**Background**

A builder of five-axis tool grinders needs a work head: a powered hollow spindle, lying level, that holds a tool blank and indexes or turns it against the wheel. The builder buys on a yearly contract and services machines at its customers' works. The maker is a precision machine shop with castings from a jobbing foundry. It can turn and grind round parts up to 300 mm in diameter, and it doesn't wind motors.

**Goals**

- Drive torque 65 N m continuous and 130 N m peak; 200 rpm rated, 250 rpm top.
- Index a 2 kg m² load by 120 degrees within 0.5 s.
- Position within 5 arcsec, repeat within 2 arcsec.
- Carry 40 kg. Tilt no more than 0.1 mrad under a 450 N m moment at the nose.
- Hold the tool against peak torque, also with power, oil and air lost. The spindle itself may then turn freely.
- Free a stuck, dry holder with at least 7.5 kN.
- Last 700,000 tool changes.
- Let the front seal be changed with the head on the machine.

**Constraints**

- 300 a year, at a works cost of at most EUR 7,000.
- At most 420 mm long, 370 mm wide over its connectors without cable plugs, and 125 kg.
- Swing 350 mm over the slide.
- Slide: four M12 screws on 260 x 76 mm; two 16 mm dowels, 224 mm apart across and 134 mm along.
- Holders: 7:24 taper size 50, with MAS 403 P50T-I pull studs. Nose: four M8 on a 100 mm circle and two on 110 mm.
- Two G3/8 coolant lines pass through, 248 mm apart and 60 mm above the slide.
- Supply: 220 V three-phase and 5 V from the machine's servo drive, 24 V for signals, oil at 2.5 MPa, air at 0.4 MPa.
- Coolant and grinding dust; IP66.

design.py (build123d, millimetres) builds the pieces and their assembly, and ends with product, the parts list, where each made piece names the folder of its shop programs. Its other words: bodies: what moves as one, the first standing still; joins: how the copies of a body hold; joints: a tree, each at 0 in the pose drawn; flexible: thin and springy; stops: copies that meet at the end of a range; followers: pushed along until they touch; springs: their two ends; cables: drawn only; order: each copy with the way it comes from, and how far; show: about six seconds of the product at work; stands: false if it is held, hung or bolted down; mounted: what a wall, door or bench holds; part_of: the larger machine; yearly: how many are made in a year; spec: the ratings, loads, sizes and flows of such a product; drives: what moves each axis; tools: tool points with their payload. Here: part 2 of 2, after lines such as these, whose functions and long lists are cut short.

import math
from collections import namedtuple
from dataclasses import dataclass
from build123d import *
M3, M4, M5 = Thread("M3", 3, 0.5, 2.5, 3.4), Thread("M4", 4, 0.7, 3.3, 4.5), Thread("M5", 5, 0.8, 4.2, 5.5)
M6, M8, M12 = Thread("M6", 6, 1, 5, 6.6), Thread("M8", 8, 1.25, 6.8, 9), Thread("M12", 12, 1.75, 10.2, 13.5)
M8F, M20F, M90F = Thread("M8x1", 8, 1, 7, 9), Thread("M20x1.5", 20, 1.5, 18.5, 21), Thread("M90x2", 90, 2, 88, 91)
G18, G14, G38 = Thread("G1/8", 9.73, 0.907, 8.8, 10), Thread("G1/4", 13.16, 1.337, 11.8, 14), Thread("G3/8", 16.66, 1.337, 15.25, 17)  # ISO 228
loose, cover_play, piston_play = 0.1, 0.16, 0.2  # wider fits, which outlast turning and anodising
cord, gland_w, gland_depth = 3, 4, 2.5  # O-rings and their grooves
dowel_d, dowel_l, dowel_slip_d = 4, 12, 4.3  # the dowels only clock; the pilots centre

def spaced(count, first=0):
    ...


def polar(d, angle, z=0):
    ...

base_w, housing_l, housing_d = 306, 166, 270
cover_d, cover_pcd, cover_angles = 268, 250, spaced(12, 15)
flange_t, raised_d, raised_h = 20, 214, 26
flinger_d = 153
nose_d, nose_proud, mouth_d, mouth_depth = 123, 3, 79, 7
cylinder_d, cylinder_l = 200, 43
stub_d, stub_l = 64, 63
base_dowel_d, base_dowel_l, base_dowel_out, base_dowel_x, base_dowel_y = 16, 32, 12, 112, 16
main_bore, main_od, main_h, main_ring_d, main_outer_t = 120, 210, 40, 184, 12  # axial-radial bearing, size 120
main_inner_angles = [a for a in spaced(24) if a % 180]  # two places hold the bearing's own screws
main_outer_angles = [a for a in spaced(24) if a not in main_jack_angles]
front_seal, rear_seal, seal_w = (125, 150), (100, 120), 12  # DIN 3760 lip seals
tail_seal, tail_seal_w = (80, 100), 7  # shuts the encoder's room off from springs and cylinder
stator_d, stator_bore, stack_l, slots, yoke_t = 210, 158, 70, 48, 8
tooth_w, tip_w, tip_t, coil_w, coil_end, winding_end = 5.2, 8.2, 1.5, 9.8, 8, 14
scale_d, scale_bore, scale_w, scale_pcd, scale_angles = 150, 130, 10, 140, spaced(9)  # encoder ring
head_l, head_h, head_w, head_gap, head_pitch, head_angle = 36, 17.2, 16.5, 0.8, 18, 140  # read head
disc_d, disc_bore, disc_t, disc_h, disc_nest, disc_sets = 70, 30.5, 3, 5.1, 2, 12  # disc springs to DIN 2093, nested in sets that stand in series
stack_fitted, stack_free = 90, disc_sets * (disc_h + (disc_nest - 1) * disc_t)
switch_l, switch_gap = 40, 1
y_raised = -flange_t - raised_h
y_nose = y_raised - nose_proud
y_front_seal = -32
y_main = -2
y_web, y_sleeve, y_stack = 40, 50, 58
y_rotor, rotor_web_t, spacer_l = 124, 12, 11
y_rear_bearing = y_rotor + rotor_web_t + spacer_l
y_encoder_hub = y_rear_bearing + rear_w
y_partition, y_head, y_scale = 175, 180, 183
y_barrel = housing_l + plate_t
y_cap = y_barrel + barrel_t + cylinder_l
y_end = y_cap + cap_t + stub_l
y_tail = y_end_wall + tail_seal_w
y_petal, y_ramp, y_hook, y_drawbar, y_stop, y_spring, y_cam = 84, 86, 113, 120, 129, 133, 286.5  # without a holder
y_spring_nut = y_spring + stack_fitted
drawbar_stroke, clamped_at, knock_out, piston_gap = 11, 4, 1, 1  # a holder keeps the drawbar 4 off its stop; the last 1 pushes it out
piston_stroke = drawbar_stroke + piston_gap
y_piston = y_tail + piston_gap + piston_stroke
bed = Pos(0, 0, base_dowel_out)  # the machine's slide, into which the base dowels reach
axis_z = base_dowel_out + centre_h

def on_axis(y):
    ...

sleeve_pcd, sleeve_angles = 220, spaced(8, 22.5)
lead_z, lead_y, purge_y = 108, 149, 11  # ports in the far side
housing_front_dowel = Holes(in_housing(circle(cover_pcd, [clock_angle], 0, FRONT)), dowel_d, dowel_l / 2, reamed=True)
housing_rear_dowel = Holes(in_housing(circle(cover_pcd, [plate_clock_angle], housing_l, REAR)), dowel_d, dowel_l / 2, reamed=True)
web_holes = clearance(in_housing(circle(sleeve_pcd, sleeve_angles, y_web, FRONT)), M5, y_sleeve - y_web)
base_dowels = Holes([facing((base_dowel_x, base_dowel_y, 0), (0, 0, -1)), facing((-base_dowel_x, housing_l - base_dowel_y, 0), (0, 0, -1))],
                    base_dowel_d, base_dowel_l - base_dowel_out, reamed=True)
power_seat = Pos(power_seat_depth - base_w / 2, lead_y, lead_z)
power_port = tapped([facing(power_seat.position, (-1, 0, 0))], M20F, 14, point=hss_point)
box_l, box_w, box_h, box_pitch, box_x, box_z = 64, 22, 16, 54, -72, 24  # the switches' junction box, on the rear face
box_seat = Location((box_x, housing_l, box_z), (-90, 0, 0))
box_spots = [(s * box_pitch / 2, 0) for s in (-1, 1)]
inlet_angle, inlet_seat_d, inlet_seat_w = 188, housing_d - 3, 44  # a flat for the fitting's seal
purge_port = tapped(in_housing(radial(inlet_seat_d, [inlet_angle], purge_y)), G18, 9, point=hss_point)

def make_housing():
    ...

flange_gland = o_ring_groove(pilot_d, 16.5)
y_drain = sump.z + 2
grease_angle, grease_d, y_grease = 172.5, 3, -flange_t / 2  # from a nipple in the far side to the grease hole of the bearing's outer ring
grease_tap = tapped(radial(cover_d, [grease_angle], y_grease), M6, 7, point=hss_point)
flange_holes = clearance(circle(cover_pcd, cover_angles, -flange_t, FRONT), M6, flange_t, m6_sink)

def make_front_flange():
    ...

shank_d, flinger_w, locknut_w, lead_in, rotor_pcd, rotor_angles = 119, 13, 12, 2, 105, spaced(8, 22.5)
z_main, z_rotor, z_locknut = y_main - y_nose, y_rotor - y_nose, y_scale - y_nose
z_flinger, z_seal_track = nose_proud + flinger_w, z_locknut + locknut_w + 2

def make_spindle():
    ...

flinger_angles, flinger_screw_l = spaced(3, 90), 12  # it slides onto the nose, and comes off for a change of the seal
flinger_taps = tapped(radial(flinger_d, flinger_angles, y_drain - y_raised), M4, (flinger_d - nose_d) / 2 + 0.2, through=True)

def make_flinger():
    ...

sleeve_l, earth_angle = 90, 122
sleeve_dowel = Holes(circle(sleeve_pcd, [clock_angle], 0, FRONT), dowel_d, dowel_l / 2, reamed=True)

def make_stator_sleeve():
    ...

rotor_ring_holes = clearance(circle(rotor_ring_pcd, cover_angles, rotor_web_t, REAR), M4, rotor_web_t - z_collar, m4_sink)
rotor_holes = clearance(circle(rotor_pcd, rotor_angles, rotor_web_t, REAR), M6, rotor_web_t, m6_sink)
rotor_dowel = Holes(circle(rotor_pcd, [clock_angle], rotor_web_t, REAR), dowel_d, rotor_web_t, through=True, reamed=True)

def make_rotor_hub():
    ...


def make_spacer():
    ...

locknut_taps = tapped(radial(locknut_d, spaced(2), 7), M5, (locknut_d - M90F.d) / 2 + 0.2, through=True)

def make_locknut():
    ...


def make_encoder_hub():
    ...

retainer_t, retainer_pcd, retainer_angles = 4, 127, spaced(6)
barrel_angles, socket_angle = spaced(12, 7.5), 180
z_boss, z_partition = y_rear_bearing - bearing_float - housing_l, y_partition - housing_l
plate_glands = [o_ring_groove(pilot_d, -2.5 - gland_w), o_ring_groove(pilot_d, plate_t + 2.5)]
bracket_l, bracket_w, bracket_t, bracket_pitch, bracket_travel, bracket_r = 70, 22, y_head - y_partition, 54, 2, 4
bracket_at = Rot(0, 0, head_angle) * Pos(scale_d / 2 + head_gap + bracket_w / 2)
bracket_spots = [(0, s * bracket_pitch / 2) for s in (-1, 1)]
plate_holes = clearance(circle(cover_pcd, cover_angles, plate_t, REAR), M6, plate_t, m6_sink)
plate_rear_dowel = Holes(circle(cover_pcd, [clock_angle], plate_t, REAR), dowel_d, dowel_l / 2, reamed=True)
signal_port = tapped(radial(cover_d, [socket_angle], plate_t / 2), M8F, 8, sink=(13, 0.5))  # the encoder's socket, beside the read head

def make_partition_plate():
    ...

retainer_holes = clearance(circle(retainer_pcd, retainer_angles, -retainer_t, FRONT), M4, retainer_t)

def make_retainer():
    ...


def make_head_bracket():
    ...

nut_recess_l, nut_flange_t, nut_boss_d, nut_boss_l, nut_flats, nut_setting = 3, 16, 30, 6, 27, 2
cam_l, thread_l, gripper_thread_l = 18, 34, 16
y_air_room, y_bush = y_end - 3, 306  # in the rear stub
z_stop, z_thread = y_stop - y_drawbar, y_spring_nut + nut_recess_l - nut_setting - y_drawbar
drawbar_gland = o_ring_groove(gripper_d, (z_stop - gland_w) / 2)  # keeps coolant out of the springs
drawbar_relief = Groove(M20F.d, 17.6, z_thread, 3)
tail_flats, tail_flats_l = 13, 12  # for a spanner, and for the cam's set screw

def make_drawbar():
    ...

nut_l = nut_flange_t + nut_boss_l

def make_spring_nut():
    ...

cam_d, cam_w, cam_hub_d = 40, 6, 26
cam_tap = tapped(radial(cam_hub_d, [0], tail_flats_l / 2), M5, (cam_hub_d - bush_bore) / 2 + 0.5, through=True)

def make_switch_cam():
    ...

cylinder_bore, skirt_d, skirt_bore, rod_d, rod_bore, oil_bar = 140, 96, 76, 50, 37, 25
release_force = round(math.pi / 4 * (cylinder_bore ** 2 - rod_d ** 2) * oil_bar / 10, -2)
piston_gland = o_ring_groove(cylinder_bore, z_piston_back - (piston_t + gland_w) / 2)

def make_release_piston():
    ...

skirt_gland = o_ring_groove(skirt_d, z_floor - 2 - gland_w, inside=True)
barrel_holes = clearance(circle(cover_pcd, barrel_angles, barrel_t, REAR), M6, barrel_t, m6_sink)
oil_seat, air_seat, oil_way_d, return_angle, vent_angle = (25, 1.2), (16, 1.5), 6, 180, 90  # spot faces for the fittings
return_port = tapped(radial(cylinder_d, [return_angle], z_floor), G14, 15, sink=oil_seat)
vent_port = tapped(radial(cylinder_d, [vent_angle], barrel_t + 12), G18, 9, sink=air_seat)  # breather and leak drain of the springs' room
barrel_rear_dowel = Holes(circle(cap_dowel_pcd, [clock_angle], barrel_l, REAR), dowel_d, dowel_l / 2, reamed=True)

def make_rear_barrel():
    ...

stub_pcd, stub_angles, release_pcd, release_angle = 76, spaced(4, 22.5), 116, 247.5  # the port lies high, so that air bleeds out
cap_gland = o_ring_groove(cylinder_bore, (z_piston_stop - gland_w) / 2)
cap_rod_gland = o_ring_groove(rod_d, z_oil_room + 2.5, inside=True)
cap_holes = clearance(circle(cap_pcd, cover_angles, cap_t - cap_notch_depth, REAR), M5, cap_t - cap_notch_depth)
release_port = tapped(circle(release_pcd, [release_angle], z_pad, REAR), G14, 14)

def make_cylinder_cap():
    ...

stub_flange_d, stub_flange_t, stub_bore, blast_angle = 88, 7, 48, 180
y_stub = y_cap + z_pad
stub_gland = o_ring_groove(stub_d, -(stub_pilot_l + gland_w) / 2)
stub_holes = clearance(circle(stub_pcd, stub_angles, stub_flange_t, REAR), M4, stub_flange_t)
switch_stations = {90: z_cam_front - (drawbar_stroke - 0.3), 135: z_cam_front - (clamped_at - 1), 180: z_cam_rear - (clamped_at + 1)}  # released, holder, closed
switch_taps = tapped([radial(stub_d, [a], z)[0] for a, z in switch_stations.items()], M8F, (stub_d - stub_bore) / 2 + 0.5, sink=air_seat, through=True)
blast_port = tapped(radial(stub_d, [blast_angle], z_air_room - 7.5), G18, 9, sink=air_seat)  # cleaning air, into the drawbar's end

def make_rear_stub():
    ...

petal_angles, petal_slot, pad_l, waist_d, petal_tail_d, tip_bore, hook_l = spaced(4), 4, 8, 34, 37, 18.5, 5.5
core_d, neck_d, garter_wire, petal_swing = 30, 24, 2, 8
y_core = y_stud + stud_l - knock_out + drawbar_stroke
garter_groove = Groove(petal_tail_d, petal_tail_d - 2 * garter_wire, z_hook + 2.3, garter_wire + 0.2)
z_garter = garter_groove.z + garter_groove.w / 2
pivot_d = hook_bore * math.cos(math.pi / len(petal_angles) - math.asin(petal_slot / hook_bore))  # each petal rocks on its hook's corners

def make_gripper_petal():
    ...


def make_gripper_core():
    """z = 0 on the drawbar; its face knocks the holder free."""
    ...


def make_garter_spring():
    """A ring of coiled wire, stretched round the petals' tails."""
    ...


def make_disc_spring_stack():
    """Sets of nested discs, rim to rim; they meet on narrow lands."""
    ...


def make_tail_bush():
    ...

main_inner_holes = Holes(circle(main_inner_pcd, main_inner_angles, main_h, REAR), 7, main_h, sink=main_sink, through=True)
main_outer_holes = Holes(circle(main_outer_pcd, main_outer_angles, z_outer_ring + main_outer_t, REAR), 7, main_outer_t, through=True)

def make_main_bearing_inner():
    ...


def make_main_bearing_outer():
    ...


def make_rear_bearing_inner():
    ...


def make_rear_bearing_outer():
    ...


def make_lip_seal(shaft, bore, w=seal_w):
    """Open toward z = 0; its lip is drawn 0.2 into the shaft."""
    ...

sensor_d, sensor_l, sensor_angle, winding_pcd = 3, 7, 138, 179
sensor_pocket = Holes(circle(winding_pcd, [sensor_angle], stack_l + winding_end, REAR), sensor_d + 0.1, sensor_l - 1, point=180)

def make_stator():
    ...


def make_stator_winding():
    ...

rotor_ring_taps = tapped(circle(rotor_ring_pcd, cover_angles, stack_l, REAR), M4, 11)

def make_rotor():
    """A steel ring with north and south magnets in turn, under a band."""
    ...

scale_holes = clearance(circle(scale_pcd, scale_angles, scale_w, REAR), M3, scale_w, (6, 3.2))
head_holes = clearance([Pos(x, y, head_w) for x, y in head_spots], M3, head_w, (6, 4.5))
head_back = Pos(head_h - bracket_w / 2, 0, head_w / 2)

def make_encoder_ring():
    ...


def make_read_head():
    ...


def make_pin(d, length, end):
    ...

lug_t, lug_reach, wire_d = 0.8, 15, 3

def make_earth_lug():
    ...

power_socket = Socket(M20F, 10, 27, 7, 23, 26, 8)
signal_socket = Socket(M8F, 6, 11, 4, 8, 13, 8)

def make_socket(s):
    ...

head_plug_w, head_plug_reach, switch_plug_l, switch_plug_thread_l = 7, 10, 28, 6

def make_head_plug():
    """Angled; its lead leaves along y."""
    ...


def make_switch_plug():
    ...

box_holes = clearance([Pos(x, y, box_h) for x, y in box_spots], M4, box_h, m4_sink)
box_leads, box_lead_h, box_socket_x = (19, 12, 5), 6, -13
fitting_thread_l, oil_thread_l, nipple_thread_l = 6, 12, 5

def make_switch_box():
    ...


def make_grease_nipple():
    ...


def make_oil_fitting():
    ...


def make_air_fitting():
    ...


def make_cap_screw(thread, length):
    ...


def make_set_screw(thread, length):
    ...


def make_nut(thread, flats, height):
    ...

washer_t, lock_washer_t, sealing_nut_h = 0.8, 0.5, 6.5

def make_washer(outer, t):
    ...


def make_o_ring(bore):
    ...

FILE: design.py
# ---------------------------------------------------------------- places in the product
def seats(holes, origin, lift=0):
    """Where the heads of a pattern's screws bear."""
    return [origin * place * Pos(0, 0, lift - (holes.sink[1] if holes.sink else 0)) for place in holes.places]


def pinned(holes, origin):
    return origin * holes.places[0] * Pos(0, 0, -holes.depth)


def in_groove(groove, y):
    return on_axis(y + groove.z + groove.w / 2)


def ring_bore(groove):
    """The bore of the O-ring that lies on a groove's floor."""
    return groove.floor - 2 * cord * (groove.floor > groove.mouth)


def point(d, angle, y):
    return list((on_axis(0) * Pos(polar(d, angle, y))).position)


def heading(angle, out=0, around=0, back=0):
    """A direction at that angle round the axis: outward, toward rising angles, and rearward."""
    way = polar(2 * out, angle) + polar(2 * around, angle + 90)
    return list(Vector(way.X, back, -way.Y).normalized())


y_retainer = housing_l + z_boss
y_winding, y_earth = y_stack + stack_l + winding_end, y_sleeve + sleeve_l
bracket_place = on_axis(y_partition) * bracket_at
head_place = bracket_place * Pos(0, 0, bracket_t)
lug_place = on_axis(y_earth) * Rot(0, 0, earth_angle) * Pos(sleeve_pcd / 2)
switch_tip_d = cam_d + 2 * switch_gap
switch_places = [on_axis(y_stub) * place * Pos(0, 0, (switch_tip_d - stub_d) / 2) for place in switch_taps.places]
signal_place, box_place = seats(signal_port, on_axis(housing_l))[0], bed * box_seat

if __name__ == "__main__":
    housing_dowel, clock_dowel = make_pin(base_dowel_d, base_dowel_l, 1.6), make_pin(dowel_d, dowel_l, 0.4)
    m6x25, m6x45, m6x20, m6x16, m6x35 = (make_cap_screw(M6, length) for length in (25, 45, 20, 16, 35))
    m5x20, m4x12, m4x16, m4x20 = make_cap_screw(M5, 20), make_cap_screw(M4, 12), make_cap_screw(M4, 16), make_cap_screw(M4, 20)
    m3x12, m3x16, washer = make_cap_screw(M3, 12), make_cap_screw(M3, 16), make_washer(9, washer_t)
    lock_screw, flinger_screw = make_set_screw(M5, 10), make_set_screw(M4, flinger_screw_l)
    cover_ring, bore_ring = make_o_ring(ring_bore(flange_gland)), make_o_ring(ring_bore(piston_gland))
    switch, switch_nut, switch_plug = make_pin(M8F.d, switch_l, 0.4), make_nut(M8F, 13, sealing_nut_h), make_switch_plug()
    petal, fitting, oil_fitting = make_gripper_petal(), make_air_fitting(), make_oil_fitting()
    assembly = Compound(children=[
        bed * make_housing(),  # Housing-1
        *[bed * place * Pos(0, 0, -base_dowels.depth) * housing_dowel for place in base_dowels.places],  # Base dowel
        on_axis(0) * make_front_flange(),  # Front flange-1
        *[place * m6x25 for place in seats(flange_holes, on_axis(0))],  # Flange screw
        on_axis(y_front_seal) * make_lip_seal(*front_seal),  # Front seal-1
        on_axis(y_raised) * make_flinger(),  # Flinger-1
        *[place * flinger_screw for place in seats(flinger_taps, on_axis(y_raised), flinger_screw_l - (flinger_d - nose_d + loose) / 2)],  # Flinger screw
        seats(grease_tap, on_axis(0))[0] * make_grease_nipple(),  # Grease nipple-1
        on_axis(y_nose) * make_spindle(),  # Spindle-1
        on_axis(y_main) * make_main_bearing_inner(),  # Main bearing inner-1
        on_axis(y_main) * make_main_bearing_outer(),  # Main bearing outer-1
        *[place * m6x45 for place in seats(main_inner_holes, on_axis(y_main))],  # Inner ring screw
        *[place * m6x20 for place in seats(main_outer_holes, on_axis(y_main))],  # Outer ring screw
        on_axis(y_sleeve) * make_stator_sleeve(),  # Stator sleeve-1
        *[place * m5x20 for place in seats(web_holes, bed)],  # Sleeve screw
        on_axis(y_stack) * make_stator(),  # Stator-1
        on_axis(y_stack) * make_stator_winding(),  # Stator winding-1
        pinned(sensor_pocket, on_axis(y_stack)) * make_pin(sensor_d, sensor_l, 0.3),  # Temperature sensor-1
        lug_place * make_earth_lug(),  # Earth lug-1
        lug_place * Pos(0, 0, lug_t) * make_washer(8, lock_washer_t),  # Earth washer-1
        lug_place * Pos(0, 0, lug_t + lock_washer_t) * make_cap_screw(M4, 8),  # Earth screw-1
        on_axis(y_rotor) * make_rotor_hub(),  # Rotor hub-1
        on_axis(y_stack) * make_rotor(),  # Rotor-1
        *[place * m4x12 for place in seats(rotor_ring_holes, on_axis(y_rotor))],  # Rotor ring screw
        *[place * m6x16 for place in seats(rotor_holes, on_axis(y_rotor))],  # Rotor screw
        on_axis(y_rotor + rotor_web_t) * make_spacer(),  # Spacer-1
        on_axis(y_rear_bearing) * make_rear_bearing_inner(),  # Rear bearing inner-1
        on_axis(y_rear_bearing) * make_rear_bearing_outer(),  # Rear bearing outer-1
        on_axis(y_retainer) * make_retainer(),  # Retainer-1
        *[place * m4x12 for place in seats(retainer_holes, on_axis(y_retainer))],  # Retainer screw
        on_axis(housing_l) * make_partition_plate(),  # Partition plate-1
        *[place * m6x20 for place in seats(plate_holes, on_axis(housing_l))],  # Plate screw
        on_axis(y_partition - seal_w) * make_lip_seal(*rear_seal),  # Rear seal-1
        on_axis(y_encoder_hub) * make_encoder_hub(),  # Encoder hub-1
        on_axis(y_scale) * make_locknut(),  # Locknut-1
        *[place * lock_screw for place in seats(locknut_taps, on_axis(y_scale), -1)],  # Locknut screw
        on_axis(y_scale) * make_encoder_ring(),  # Encoder ring-1
        *[place * m3x12 for place in seats(scale_holes, on_axis(y_scale))],  # Encoder screw
        bracket_place * make_head_bracket(),  # Head bracket-1
        *[head_place * Pos(x, y) * washer for x, y in bracket_spots],  # Bracket washer
        *[head_place * Pos(x, y, washer_t) * m4x12 for x, y in bracket_spots],  # Bracket screw
        head_place * make_read_head(),  # Read head-1
        *[place * m3x16 for place in seats(head_holes, head_place)],  # Head screw
        head_place * head_back * make_head_plug(),  # Head plug-1
        on_axis(y_drawbar) * make_drawbar(),  # Drawbar-1
        on_axis(y_drawbar) * make_gripper_core(),  # Gripper core-1
        *[on_axis(y_petal) * Rot(0, 0, a) * petal for a in petal_angles],  # Gripper petal
        on_axis(y_petal + z_garter) * make_garter_spring(),  # Garter spring-1
        on_axis(y_spring) * make_disc_spring_stack(),  # Disc spring stack-1
        on_axis(y_spring_nut) * make_spring_nut(),  # Spring nut-1
        on_axis(y_spring_nut + nut_l) * make_nut(M20F, 30, 10),  # Jam nut-1
        on_axis(y_cam) * make_switch_cam(),  # Switch cam-1
        seats(cam_tap, on_axis(y_cam), 6 - (cam_hub_d - tail_flats) / 2)[0] * make_set_screw(M5, 6),  # Cam screw-1
        on_axis(y_barrel) * make_rear_barrel(),  # Rear barrel-1
        *[place * m6x35 for place in seats(barrel_holes, on_axis(y_barrel))],  # Barrel screw
        on_axis(y_tail) * Rot(180, 0, 0) * make_lip_seal(*tail_seal, tail_seal_w),  # Tail seal-1
        on_axis(y_piston) * make_release_piston(),  # Release piston-1
        on_axis(y_cap) * make_cylinder_cap(),  # Cylinder cap-1
        *[place * m5x20 for place in seats(cap_holes, on_axis(y_cap))],  # Cap screw
        on_axis(y_stub) * make_rear_stub(),  # Rear stub-1
        on_axis(y_bush) * make_tail_bush(),  # Tail bush-1
        *[place * m4x16 for place in seats(stub_holes, on_axis(y_stub))],  # Stub screw
        *[place * switch for place in switch_places],  # Proximity switch
        *[place * switch_nut for place in seats(switch_taps, on_axis(y_stub))],  # Switch nut
        *[place * Pos(0, 0, switch_l - switch_plug_thread_l) * switch_plug for place in switch_places],  # Switch plug
        bed * power_port.places[0] * make_socket(power_socket),  # Power socket-1
        signal_place * make_socket(signal_socket),  # Signal socket-1
        box_place * make_switch_box(),  # Switch box-1
        *[place * m4x20 for place in seats(box_holes, box_place)],  # Box screw
        seats(release_port, on_axis(y_cap))[0] * oil_fitting,  # Oil fitting-1
        seats(return_port, on_axis(y_barrel))[0] * oil_fitting,  # Oil fitting-2
        seats(blast_port, on_axis(y_stub))[0] * fitting,  # Air fitting-1
        seats(vent_port, on_axis(y_barrel))[0] * fitting,  # Air fitting-2
        seats(purge_port, bed)[0] * fitting,  # Air fitting-3
        pinned(housing_front_dowel, bed) * clock_dowel,  # Dowel-1
        pinned(housing_rear_dowel, bed) * clock_dowel,  # Dowel-2
        pinned(sleeve_dowel, on_axis(y_sleeve)) * clock_dowel,  # Dowel-3
        pinned(rotor_dowel, on_axis(y_rotor - dowel_l / 2)) * clock_dowel,  # Dowel-4
        pinned(plate_rear_dowel, on_axis(housing_l)) * clock_dowel,  # Dowel-5
        pinned(barrel_rear_dowel, on_axis(y_barrel)) * clock_dowel,  # Dowel-6
        in_groove(flange_gland, 0) * cover_ring,  # Cover O-ring-1
        *[in_groove(groove, housing_l) * cover_ring for groove in plate_glands],  # Cover O-ring
        in_groove(drawbar_gland, y_drawbar) * make_o_ring(ring_bore(drawbar_gland)),  # Drawbar O-ring-1
        in_groove(skirt_gland, y_barrel) * make_o_ring(ring_bore(skirt_gland)),  # Skirt O-ring-1
        in_groove(piston_gland, y_piston) * bore_ring,  # Piston O-ring-1
        in_groove(cap_gland, y_cap) * bore_ring,  # Cap O-ring-1
        in_groove(cap_rod_gland, y_cap) * make_o_ring(ring_bore(cap_rod_gland)),  # Rod O-ring-1
        in_groove(stub_gland, y_stub) * make_o_ring(ring_bore(stub_gland)),  # Stub O-ring-1
    ])


# ---------------------------------------------------------------- the product
def copies(name, count):
    return [f"{name}-{k + 1}" for k in range(count)]


def made(folder, material, finish, **more):
    return {"folder": folder, "material": material, "finish": finish, **more}


def threaded(thread, z0, z1, male=True):
    return [{"male": male, "d": thread.d, "pitch": thread.pitch, "from": [0, 0, z0], "to": [0, 0, z1]}]


def o_ring(bore):
    return {"bought": f"ORING {bore:g}x{cord}", "material": "rubber FKM", "finish": "black rubber"}


def put(names, way, travel):
    return {"put": [names] if isinstance(names, str) else names, "from": list(way), "travel": travel}


def lead(d, finish, *stations):
    return {"d": d, "finish": finish, "through": [["frame", list(at), list(way)] for at, way in stations]}


AHEAD, BEHIND, BELOW, FAR_SIDE = (0, -1, 0), (0, 1, 0), (0, 0, -1), (-1, 0, 0)
main_bearing = "axial-radial roller bearing YRTC120, 120 x 210 x 40, P4, preloaded, to 900 rpm"
rear_bearing = "ball bearing 61818, 90 x 115 x 13, P5"
torque_motor = "frameless torque motor 210 x 130 x 70, 48 slots, banded rotor with 44 NdFeB poles, 220 V 5.3 A, 65 N m"
gripper = "four-petal gripper for MAS 403 P50T-I pull studs, 45 degrees, M20x1.5, 25 kN"
inner_screws, outer_screws = copies("Inner ring screw", len(main_inner_angles)), copies("Outer ring screw", len(main_outer_angles))
petals, ring_screws, flinger_screws = copies("Gripper petal", len(petal_angles)), copies("Rotor ring screw", len(cover_angles)), copies("Flinger screw", len(flinger_angles))
petal_joints = [f"petal {k + 1}" for k in range(len(petals))]
rotor_screws, encoder_screws = copies("Rotor screw", len(rotor_angles)), copies("Encoder screw", len(scale_angles))
x_socket, z_socket = power_seat.position.X + power_socket.thread_l, base_dowel_out + lead_z


def winding_lead(d, finish, z, y_in):
    """From the potted end of the winding, through the far wall, to the power socket."""
    x = -math.sqrt((winding_pcd / 2) ** 2 - (axis_z - z) ** 2)
    return lead(d, finish, ((x, y_winding, z), BEHIND), ((x - 11, y_winding + 11, z), FAR_SIDE), ((-100, y_in, z), FAR_SIDE), ((x_socket, y_in, z), FAR_SIDE))


def switch_lead(place, angle, x):
    """From a switch's plug, down and forward under the cylinder, to the junction box."""
    plug, end = (place * Pos(0, 0, switch_l - switch_plug_thread_l + switch_plug_l)).position, (box_place * Pos(x, 0, box_h + box_lead_h)).position
    bend = Vector(point(cylinder_d + 30, (2 * angle + 110) / 3, y_cap + 18))
    approach = end + Vector(0, 22, 3)
    return lead(wire_d, "black rubber", (plug, heading(angle, out=1)), (bend, (approach - plug).normalized()),
                (approach, Vector(0, -1, -0.3).normalized()), (end, AHEAD))


product = {
    "name": "Direct-drive work head for tool grinders",
    "yearly": 300,
    "part_of": "five-axis tool grinder",
    "stands": False,
    "mounted": ["Housing-1"],
    "pieces": {
        "Housing": made("housing", "cast iron", "#f3f1ea paint"),
        "Front flange": made("front_flange", "steel C45", "blackened steel"),
        "Spindle": made("spindle", "case-hardening steel 16MnCr5", "steel", threads=threaded(M90F, z_locknut + 1, z_seal_track)),
        "Flinger": made("flinger", "stainless steel 303", "stainless steel"),
        "Stator sleeve": made("stator_sleeve", "steel C45", "steel"),
        "Rotor hub": made("rotor_hub", "structural steel S355", "steel"),
        "Spacer": made("spacer", "alloy steel 42CrMo4", "steel"),
        "Locknut": made("locknut", "alloy steel 42CrMo4", "blackened steel", threads=threaded(M90F, 0, locknut_w, False)),
        "Encoder hub": made("encoder_hub", "stainless steel 420", "stainless steel"),
        "Partition plate": made("partition_plate", "steel C45", "nickel"),
        "Retainer": made("retainer", "steel C45", "blackened steel"),
        "Head bracket": made("head_bracket", "aluminium 6061-T6", "aluminium"),
        "Drawbar": made("drawbar", "case-hardening steel 16MnCr5", "steel", threads=threaded(M20F, z_thread + drawbar_relief.w, z_thread + thread_l)),
        "Spring nut": made("spring_nut", "alloy steel 42CrMo4", "blackened steel", threads=threaded(M20F, nut_recess_l, nut_l, False)),
        "Switch cam": made("switch_cam", "free-cutting steel 11SMnPb30", "blackened steel"),
        "Rear barrel": made("rear_barrel", "aluminium 6061-T6", "nickel"),
        "Release piston": made("release_piston", "alloy steel 42CrMo4", "blackened steel"),
        "Cylinder cap": made("cylinder_cap", "aluminium 6061-T6", "#2a72bd anodised aluminium"),
        "Rear stub": made("rear_stub", "stainless steel 303", "stainless steel"),
        "Main bearing inner": {"bought": main_bearing, "material": "bearing steel 100Cr6", "finish": "steel", "grams": 3950},
        "Main bearing outer": {"bought": main_bearing, "material": "bearing steel 100Cr6", "finish": "steel", "grams": 1350},
        "Rear bearing inner": {"bought": rear_bearing, "material": "bearing steel 100Cr6", "finish": "steel", "grams": 140},
        "Rear bearing outer": {"bought": rear_bearing, "material": "bearing steel 100Cr6", "finish": "steel", "grams": 140},
        "Front seal": {"bought": "lip seal DIN 3760 A 125 x 150 x 12 FKM", "material": "rubber FKM", "finish": "brown rubber", "grams": 95},
        "Rear seal": {"bought": "lip seal DIN 3760 A 100 x 120 x 12 FKM", "material": "rubber FKM", "finish": "brown rubber", "grams": 65},
        "Tail seal": {"bought": "lip seal DIN 3760 A 80 x 100 x 7 FKM", "material": "rubber FKM", "finish": "brown rubber", "grams": 35},
        "Stator": {"bought": torque_motor, "material": "electrical steel M270-35A", "finish": "steel", "grams": 5300},
        "Stator winding": {"bought": torque_motor, "material": "copper", "finish": "copper", "grams": 2700},
        "Rotor": {"bought": torque_motor, "material": "steel", "finish": "steel", "grams": 3000,
                  "threads": [{"male": False, "d": M4.d, "pitch": M4.pitch, "from": list(place.position), "to": list((place * Pos(0, 0, -rotor_ring_taps.depth)).position)}
                              for place in rotor_ring_taps.places]},
        "Temperature sensor": {"bought": "silicon temperature sensor KTY84-130, 2 mA", "finish": "black plastic", "grams": 0.1},
        "Encoder ring": {"bought": "absolute encoder ring 150 x 130 x 10, taper mounted, 26 bit grating", "material": "stainless steel", "finish": "stainless steel", "grams": 320},
        "Read head": {"bought": "absolute encoder read head, BiSS-C, 5 V 0.25 A", "finish": "black plastic", "grams": 18},
        "Proximity switch": {"bought": "inductive proximity switch M8x1 x 40 with M8 socket, flush, range 2, PNP, 24 V 10 mA, IP67", "finish": "nickel", "grams": 10, "threads": threaded(M8F, 0, switch_l)},
        "Switch plug": {"bought": "M8 cable plug, 3 poles, keyed, 30 V 3 A, IP67", "finish": "black plastic", "grams": 4, "threads": threaded(M8F, 0, switch_plug_thread_l, False)},
        "Head plug": {"bought": "miniature angled plug, 6 poles, keyed, latching, 30 V 1 A", "finish": "black plastic", "grams": 1.5},
        "Power socket": {"bought": "M23 power socket, 8 poles, keyed, 630 V 20 A, IP67, M20x1.5", "finish": "nickel", "grams": 70, "threads": threaded(M20F, 0, -power_socket.thread_l)},
        "Signal socket": {"bought": "M8 signal socket, 8 poles, keyed, shielded, 30 V 1.5 A, IP67, M8x1", "finish": "nickel", "grams": 7, "threads": threaded(M8F, 0, -signal_socket.thread_l)},
        "Switch box": {"bought": "moulded junction box, three sensor leads to one keyed M12 socket, 5 poles, 30 V 2 A, IP67", "finish": "black plastic", "grams": 40},
        "Oil fitting": {"bought": "male stud coupling ISO 8434-1 8L G1/4 with soft seal, 315 bar", "material": "steel", "finish": "zinc steel", "grams": 48, "threads": threaded(G14, 0, -oil_thread_l)},
        "Grease nipple": {"bought": "funnel grease nipple DIN 3405 A M6", "material": "steel", "finish": "zinc steel", "grams": 1.6, "threads": threaded(M6, 0, -nipple_thread_l)},
        "Air fitting": {"bought": "push-in fitting G1/8 for 6 mm tube, 10 bar", "material": "brass", "finish": "nickel", "grams": 12, "threads": threaded(G18, 0, -fitting_thread_l)},
        "Earth lug": {"bought": "ring terminal M4 for 1.5 mm2 earth wire", "material": "copper", "finish": "tin", "grams": 1},
        "Gripper core": {"bought": gripper, "material": "alloy steel 42CrMo4", "finish": "steel", "grams": 80, "threads": threaded(M20F, 0, gripper_thread_l)},
        "Gripper petal": {"bought": gripper, "material": "alloy steel 42CrMo4", "finish": "steel", "grams": 28},
        "Garter spring": {"bought": gripper, "material": "spring steel", "finish": "steel", "grams": 1, "flexible": True},
        # Drawbar grade: peened against fatigue, and greased so that all discs share the stroke
        "Disc spring stack": {"bought": f"stack of {disc_nest * disc_sets} disc springs DIN 2093 {disc_d} x {disc_bore} x {disc_t}, {disc_sets} nested pairs in series, 51CrV4, "
                                        f"shot-peened, preset and greased, free length {stack_free:g}, 15 kN at {stack_fitted - clamped_at}",
                              "material": "spring steel", "finish": "blackened steel", "grams": 1760},
        "Tail bush": {"bought": "flanged plain bush 15 x 17 x 9, bronze backed, PTFE lined", "material": "phosphor bronze", "finish": "bronze", "grams": 5},
        "Base dowel": {"bought": f"ISO2338 {base_dowel_d}x{base_dowel_l}"},
        "Dowel": {"bought": f"ISO2338 {dowel_d}x{dowel_l}"},
        "Flange screw": {"bought": "ISO4762 M6x25", "finish": "steel"},
        "Inner ring screw": {"bought": "ISO4762 M6x45"},
        "Outer ring screw": {"bought": "ISO4762 M6x20"},
        "Sleeve screw": {"bought": "ISO4762 M5x20"},
        "Earth washer": {"bought": "serrated lock washer DIN 6798 A 4.3", "material": "spring steel", "finish": "zinc steel", "grams": 0.14},
        "Earth screw": {"bought": "ISO4762 M4x8"},
        "Rotor screw": {"bought": "ISO4762 M6x16"},
        "Rotor ring screw": {"bought": "ISO4762 M4x12"},
        "Flinger screw": {"bought": f"ISO4026 M4x{flinger_screw_l}", "material": "stainless steel 304", "finish": "stainless steel"},
        "Box screw": {"bought": "ISO4762 M4x20"},
        "Retainer screw": {"bought": "ISO4762 M4x12"},
        "Plate screw": {"bought": "ISO4762 M6x20"},
        "Locknut screw": {"bought": "ISO4026 M5x10"},
        "Encoder screw": {"bought": "ISO4762 M3x12"},
        "Bracket screw": {"bought": "ISO4762 M4x12"},
        "Bracket washer": {"bought": "ISO7089 M4"},
        "Head screw": {"bought": "ISO4762 M3x16"},
        "Jam nut": {"bought": "ISO4035 M20x1.5"},
        "Cam screw": {"bought": "ISO4026 M5x6"},
        "Barrel screw": {"bought": "ISO4762 M6x35"},
        "Cap screw": {"bought": "ISO4762 M5x20", "finish": "steel"},
        "Stub screw": {"bought": "ISO4762 M4x16"},
        "Switch nut": {"bought": "sealing nut M8x1 with polyamide ring, 13 x 6.5", "material": "steel", "finish": "zinc steel", "grams": 4.5, "threads": threaded(M8F, 0, sealing_nut_h, False)},
        "Cover O-ring": o_ring(ring_bore(flange_gland)),
        "Drawbar O-ring": o_ring(ring_bore(drawbar_gland)),
        "Skirt O-ring": o_ring(ring_bore(skirt_gland)),
        "Piston O-ring": o_ring(ring_bore(piston_gland)),
        "Cap O-ring": o_ring(ring_bore(cap_gland)),
        "Rod O-ring": o_ring(ring_bore(cap_rod_gland)),
        "Stub O-ring": o_ring(ring_bore(stub_gland)),
    },
    "bodies": {
        "frame": ["Housing-1"],
        "spindle": ["Spindle-1", "Flinger-1", *flinger_screws, "Main bearing inner-1", *inner_screws, "Rotor hub-1", "Rotor-1", *ring_screws, *rotor_screws, "Dowel-4",
                    "Spacer-1", "Rear bearing inner-1", "Encoder hub-1", "Locknut-1", *copies("Locknut screw", 2), "Encoder ring-1", *encoder_screws,
                    "Disc spring stack-1"],
        "drawbar": ["Drawbar-1", "Gripper core-1", "Garter spring-1", "Drawbar O-ring-1", "Spring nut-1", "Jam nut-1", "Switch cam-1", "Cam screw-1"],
        **{joint: [name] for joint, name in zip(petal_joints, petals)},
        "piston": ["Release piston-1", "Piston O-ring-1"],
    },
    "joins": [
        ["Stator-1", "Stator sleeve-1", "press"],  # shrunk in hot
        ["Head plug-1", "Read head-1", "press"],  # a latch holds it in its socket
        ["Front seal-1", "Front flange-1", "press"], ["Rear seal-1", "Partition plate-1", "press"], ["Tail seal-1", "Rear barrel-1", "press"],
        ["Tail bush-1", "Rear stub-1", "press"], ["Temperature sensor-1", "Stator winding-1", "glue"],
        *[[name, "Housing-1", "press"] for name in [*copies("Base dowel", 2), *copies("Dowel", 2)]],
        ["Dowel-3", "Stator sleeve-1", "press"], ["Dowel-4", "Rotor hub-1", "press"],
        ["Dowel-5", "Partition plate-1", "press"], ["Dowel-6", "Rear barrel-1", "press"],
        # The screws that turn with the spindle and the drawbar also go in with thread locker
    ],
    "joints": [
        {"name": "spindle", "type": "hinge", "on": "frame", "moves": "spindle", "at": [0, y_main + main_h / 2, axis_z], "axis": BEHIND},
        # Piston and drawbar are round and unkeyed: only the drag of seals and springs keeps them from turning
        {"name": "release", "type": "slide", "on": "frame", "moves": "piston", "at": [0, y_piston, axis_z], "axis": AHEAD, "range": [0, piston_stroke]},
        {"name": "drawbar", "type": "slide", "on": "spindle", "moves": "drawbar", "at": [0, y_stop, axis_z], "axis": AHEAD, "range": [0, drawbar_stroke]},
        *[{"name": joint, "type": "hinge", "on": "drawbar", "moves": joint, "at": point(pivot_d, a, y_hook), "axis": heading(a, around=-1), "range": [0, petal_swing]}
          for joint, a in zip(petal_joints, petal_angles)],
    ],
    "stops": [
        {"joint": "release", "at": 0, "between": ["Release piston-1", "Cylinder cap-1"]},
        {"joint": "release", "at": piston_stroke, "between": ["Release piston-1", "Rear barrel-1"]},
        {"joint": "drawbar", "at": 0, "between": ["Drawbar-1", "Spindle-1"]},
    ],
    "followers": [
        {"joint": "drawbar", "between": ["Spring nut-1", "Release piston-1"], "toward": -1},
        *[{"joint": joint, "between": [name, "Spindle-1"], "toward": 1} for joint, name in zip(petal_joints, petals)],  # the garter spring, behind the hooks, opens them
    ],
    "springs": [{"copy": "Disc spring stack-1", "from": ["spindle", [0, y_spring, axis_z]], "to": ["drawbar", [0, y_spring_nut, axis_z]]},
                {"copy": "Garter spring-1", **{end: [petal_joints[k], point(garter_groove.floor, petal_angles[k], y_petal + z_garter)] for end, k in (("from", 0), ("to", 2))}}],
    "drives": [
        {"joint": "spindle", "by": ["Stator-1", "Rotor-1"], "rated": 65, "peak": 130, "speed": 1500, "brake": False},
        {"joint": "release", "by": ["Rear barrel-1", "Release piston-1"], "rated": release_force, "peak": release_force, "speed": 30},
    ],
    "tools": [{"on": "Spindle-1", "at": [0, y_nose, axis_z], "payload_kg": 40}],
    # Supply, all from the machine's cabinet:
    #   220 V three-phase from the servo drive, 5.3 A rated and 10.6 A peak, fused and current-limited there: power socket, 1.5 mm2 leads U, V, W to the winding, earth to the sleeve.
    #   2 mA from the drive's thermistor input: power socket, one pair to the KTY84 in the winding.
    #   5 V 0.25 A from the drive's BiSS-C port: signal socket, a short shielded six-core lead to the read head's plug.
    #   24 V 30 mA from the machine's PLC: the junction box's socket, a three-core lead to each switch's plug (released, holder, closed).
    #   Oil at 2.5 MPa from the machine's release valve, which shifts only at standstill: oil fitting 1 releases, oil fitting 2 holds the piston back.
    #   Air: 0.4 MPa to fitting 1 while released, to blow the taper clean; fitting 2 breathes and drains through a tube; 0.04 MPa to fitting 3 for the labyrinth.
    #   The machine's stop button brakes the motor and cuts the drive's two safe-torque-off channels; the springs keep the holder clamped. No brake, no fan.
    "cables": [
        winding_lead(wire_d, "black plastic", z_socket - 3.5, lead_y + 4),
        winding_lead(wire_d, "brown plastic", z_socket, lead_y + 4),
        winding_lead(wire_d, "grey plastic", z_socket + 3.5, lead_y + 4),
        lead(2, "white plastic", (point(winding_pcd, sensor_angle, y_winding + 1), BEHIND), ((-74, lead_y + 1, z_socket + 7), FAR_SIDE),
             ((-110, lead_y - 1, z_socket + 4), FAR_SIDE), ((x_socket, lead_y - 1, z_socket + 4), FAR_SIDE)),
        lead(wire_d, "green plastic", ((lug_place * Pos(0, lug_reach, 2.5)).position, heading(earth_angle, around=1)),
             ((-84, lead_y - 4, z_socket - 5.5), (-0.85, 0.15, 0.5)), ((-105, lead_y - 2, z_socket - 2), FAR_SIDE), ((x_socket, lead_y - 2, z_socket - 2), FAR_SIDE)),
        # The encoder's lead is taut between head and socket, both on the partition plate, and stays 18 mm outside the ring.
        lead(4, "black rubber", ((head_place * head_back * Pos(head_plug_w / 2, head_plug_reach)).position, heading(head_angle, around=1)),
             (point(190, socket_angle - 16, y_head + 7), heading(socket_angle - 16, around=1, back=-0.3)),
             (point(194, socket_angle - 5.5, y_partition + 4), heading(socket_angle - 5.5, out=0.3, around=0.8, back=-0.55)),
             (point(222, socket_angle, signal_place.position.Y), FAR_SIDE), ((signal_place * Pos(0, 0, -signal_socket.thread_l)).position, FAR_SIDE)),
        *[switch_lead(*each) for each in zip(switch_places, switch_stations, box_leads)],
    ],
    "order": [
        {"put": ["Housing-1"]},
        put(copies("Base dowel", 2), BELOW, 40),
        put("Dowel-1", AHEAD, 20),
        put("Dowel-2", BEHIND, 20),
        {"group": "stator", "steps": [
            {"put": ["Stator sleeve-1"]},
            put("Dowel-3", AHEAD, 20),
            put(["Stator-1", "Stator winding-1"], BEHIND, 110),
            put("Temperature sensor-1", BEHIND, 20),
            put("Earth lug-1", BEHIND, 20),
            put("Earth washer-1", BEHIND, 20),
            put("Earth screw-1", BEHIND, 20)]},
        put("@stator", BEHIND, 140),
        put(copies("Sleeve screw", len(sleeve_angles)), AHEAD, 70),
        put("Power socket-1", FAR_SIDE, 30),
        put("Air fitting-3", heading(inlet_angle, out=1), 20),
        {"group": "cartridge", "steps": [
            {"put": ["Spindle-1"]},
            put(["Main bearing inner-1", "Main bearing outer-1"], BEHIND, 220),
            put(inner_screws, BEHIND, 220),
            put("Front flange-1", AHEAD, 90),
            put(outer_screws, BEHIND, 200),
            put("Cover O-ring-1", BEHIND, 200)]},
        put("@cartridge", AHEAD, 220),
        put(copies("Flange screw", len(cover_angles)), AHEAD, 70),
        put("Grease nipple-1", heading(grease_angle, out=1), 15),
        put("Front seal-1", AHEAD, 40),
        {"group": "flinger", "steps": [{"put": ["Flinger-1"]}, *[put(name, heading(a, out=1), 20) for name, a in zip(flinger_screws, flinger_angles)]]},
        put("@flinger", AHEAD, 30),
        {"group": "rotor", "steps": [
            {"put": ["Rotor hub-1"]},
            put("Dowel-4", AHEAD, 100),
            put("Rotor-1", AHEAD, 100),
            put(ring_screws, BEHIND, 20)]},
        put("@rotor", BEHIND, 180),

        put(rotor_screws, BEHIND, 100),
        put("Spacer-1", BEHIND, 80),
        {"group": "partition", "steps": [
            {"put": ["Partition plate-1"]},
            put(["Rear bearing inner-1", "Rear bearing outer-1"], AHEAD, 30),
            put("Retainer-1", AHEAD, 20),
            put(copies("Retainer screw", len(retainer_angles)), AHEAD, 20),
            put("Rear seal-1", BEHIND, 40),
            put("Cover O-ring-2", AHEAD, 40),
            put("Cover O-ring-3", BEHIND, 20),
            put("Dowel-5", BEHIND, 30),
            put("Signal socket-1", FAR_SIDE, 15)]},
        put("@partition", BEHIND, 80),
        put(copies("Plate screw", len(cover_angles)), BEHIND, 60),
        put("Encoder hub-1", BEHIND, 60),
        put("Locknut-1", BEHIND, 30),
        *[put(name, heading(a, out=1), 15) for name, a in zip(copies("Locknut screw", 2), spaced(2))],
        put("Encoder ring-1", BEHIND, 30),
        put(encoder_screws, BEHIND, 30),
        put("Head bracket-1", BEHIND, 40),
        put(copies("Bracket washer", 2), BEHIND, 30),
        put(copies("Bracket screw", 2), BEHIND, 40),
        put("Read head-1", BEHIND, 30),
        put(copies("Head screw", 2), BEHIND, 30),
        put("Head plug-1", heading(head_angle, out=1), 6),
        {"group": "drawbar", "steps": [
            {"put": ["Drawbar-1"]},
            put("Drawbar O-ring-1", AHEAD, 20),
            put(["Gripper core-1", *petals, "Garter spring-1"], AHEAD, 30)]},
        put("@drawbar", AHEAD, 390),
        put("Disc spring stack-1", BEHIND, 200),
        put("Spring nut-1", BEHIND, 110),
        put("Jam nut-1", BEHIND, 90),
        {"group": "barrel", "steps": [
            {"put": ["Rear barrel-1"]},
            put("Dowel-6", BEHIND, 20),
            put("Tail seal-1", AHEAD, 30),
            put("Skirt O-ring-1", BEHIND, 40),
            put("Oil fitting-2", heading(return_angle, out=1), 20),
            put("Air fitting-2", heading(vent_angle, out=1), 20)]},
        put("@barrel", BEHIND, 160),
        put(copies("Barrel screw", len(barrel_angles)), BEHIND, 160),
        {"group": "piston", "steps": [{"put": ["Release piston-1"]}, put("Piston O-ring-1", BEHIND, 40)]},
        put("@piston", BEHIND, 120),
        {"group": "cap", "steps": [
            {"put": ["Cylinder cap-1"]},
            put("Cap O-ring-1", AHEAD, 20),
            put("Rod O-ring-1", AHEAD, 20),
            put("Oil fitting-1", BEHIND, 20)]},
        put("@cap", BEHIND, 90),
        put(copies("Cap screw", len(cover_angles)), BEHIND, 70),
        put("Switch cam-1", BEHIND, 50),
        put("Cam screw-1", heading(0, out=1), 20),
        {"group": "stub", "steps": [
            {"put": ["Rear stub-1"]},
            put("Tail bush-1", AHEAD, 60),
            put("Stub O-ring-1", AHEAD, 20),
            put("Air fitting-1", heading(blast_angle, out=1), 20)]},
        put("@stub", BEHIND, 70),
        put(copies("Stub screw", len(stub_angles)), BEHIND, 80),
        *[put(f"{name}-{k + 1}", heading(a, out=1), 40) for k, a in enumerate(switch_stations) for name in ("Proximity switch", "Switch nut", "Switch plug")],
        put("Switch box-1", BEHIND, 30),
        put(copies("Box screw", len(box_spots)), BEHIND, 40),
    ],
    "show": [
        {"move": {"release": piston_stroke}, "seconds": 0.7},
        {"move": {"release": 0}, "seconds": 0.7},
        *[{"move": {"spindle": a}, "seconds": 0.7} for a in (120, 240, 360)],
        {"move": {"spindle": 1080}, "seconds": 2.5, "steady": True},
    ],
    "spec": {
        "grams": 105000,
        "size": [base_w, y_end - y_nose, None],
        "volts": 220, "watts": 1360, "ip": 66,
        "mates": [["Spindle-1", "PCD 100"], ["Housing-1", "G3/8"]],
        "work": [{"drive": "release", "by": "fluid", "out": "drawbar", "travel": drawbar_stroke, "newtons": 7500, "rated": release_force}],  # knocks a dry holder free
        "flows": [{"of": "air", "bar": 0.4, "in": list(seats(purge_port, bed, 10)[0].position), "out": point(raised_d - 4, 90, y_drain), "bore": 2},
                  {"of": "air", "bar": 4, "in": list(seats(blast_port, on_axis(y_stub), 10)[0].position), "out": [0, y_core + 2, axis_z], "bore": 3}],
        "loads": [{"on": "Spindle-1", "newtons": 400, "way": BELOW, "at": [0, y_nose, axis_z]},
                  {"joint": "spindle", "newton_metres": 130},
                  {"in": "Rear barrel-1", "bar": oil_bar}],
    },
}
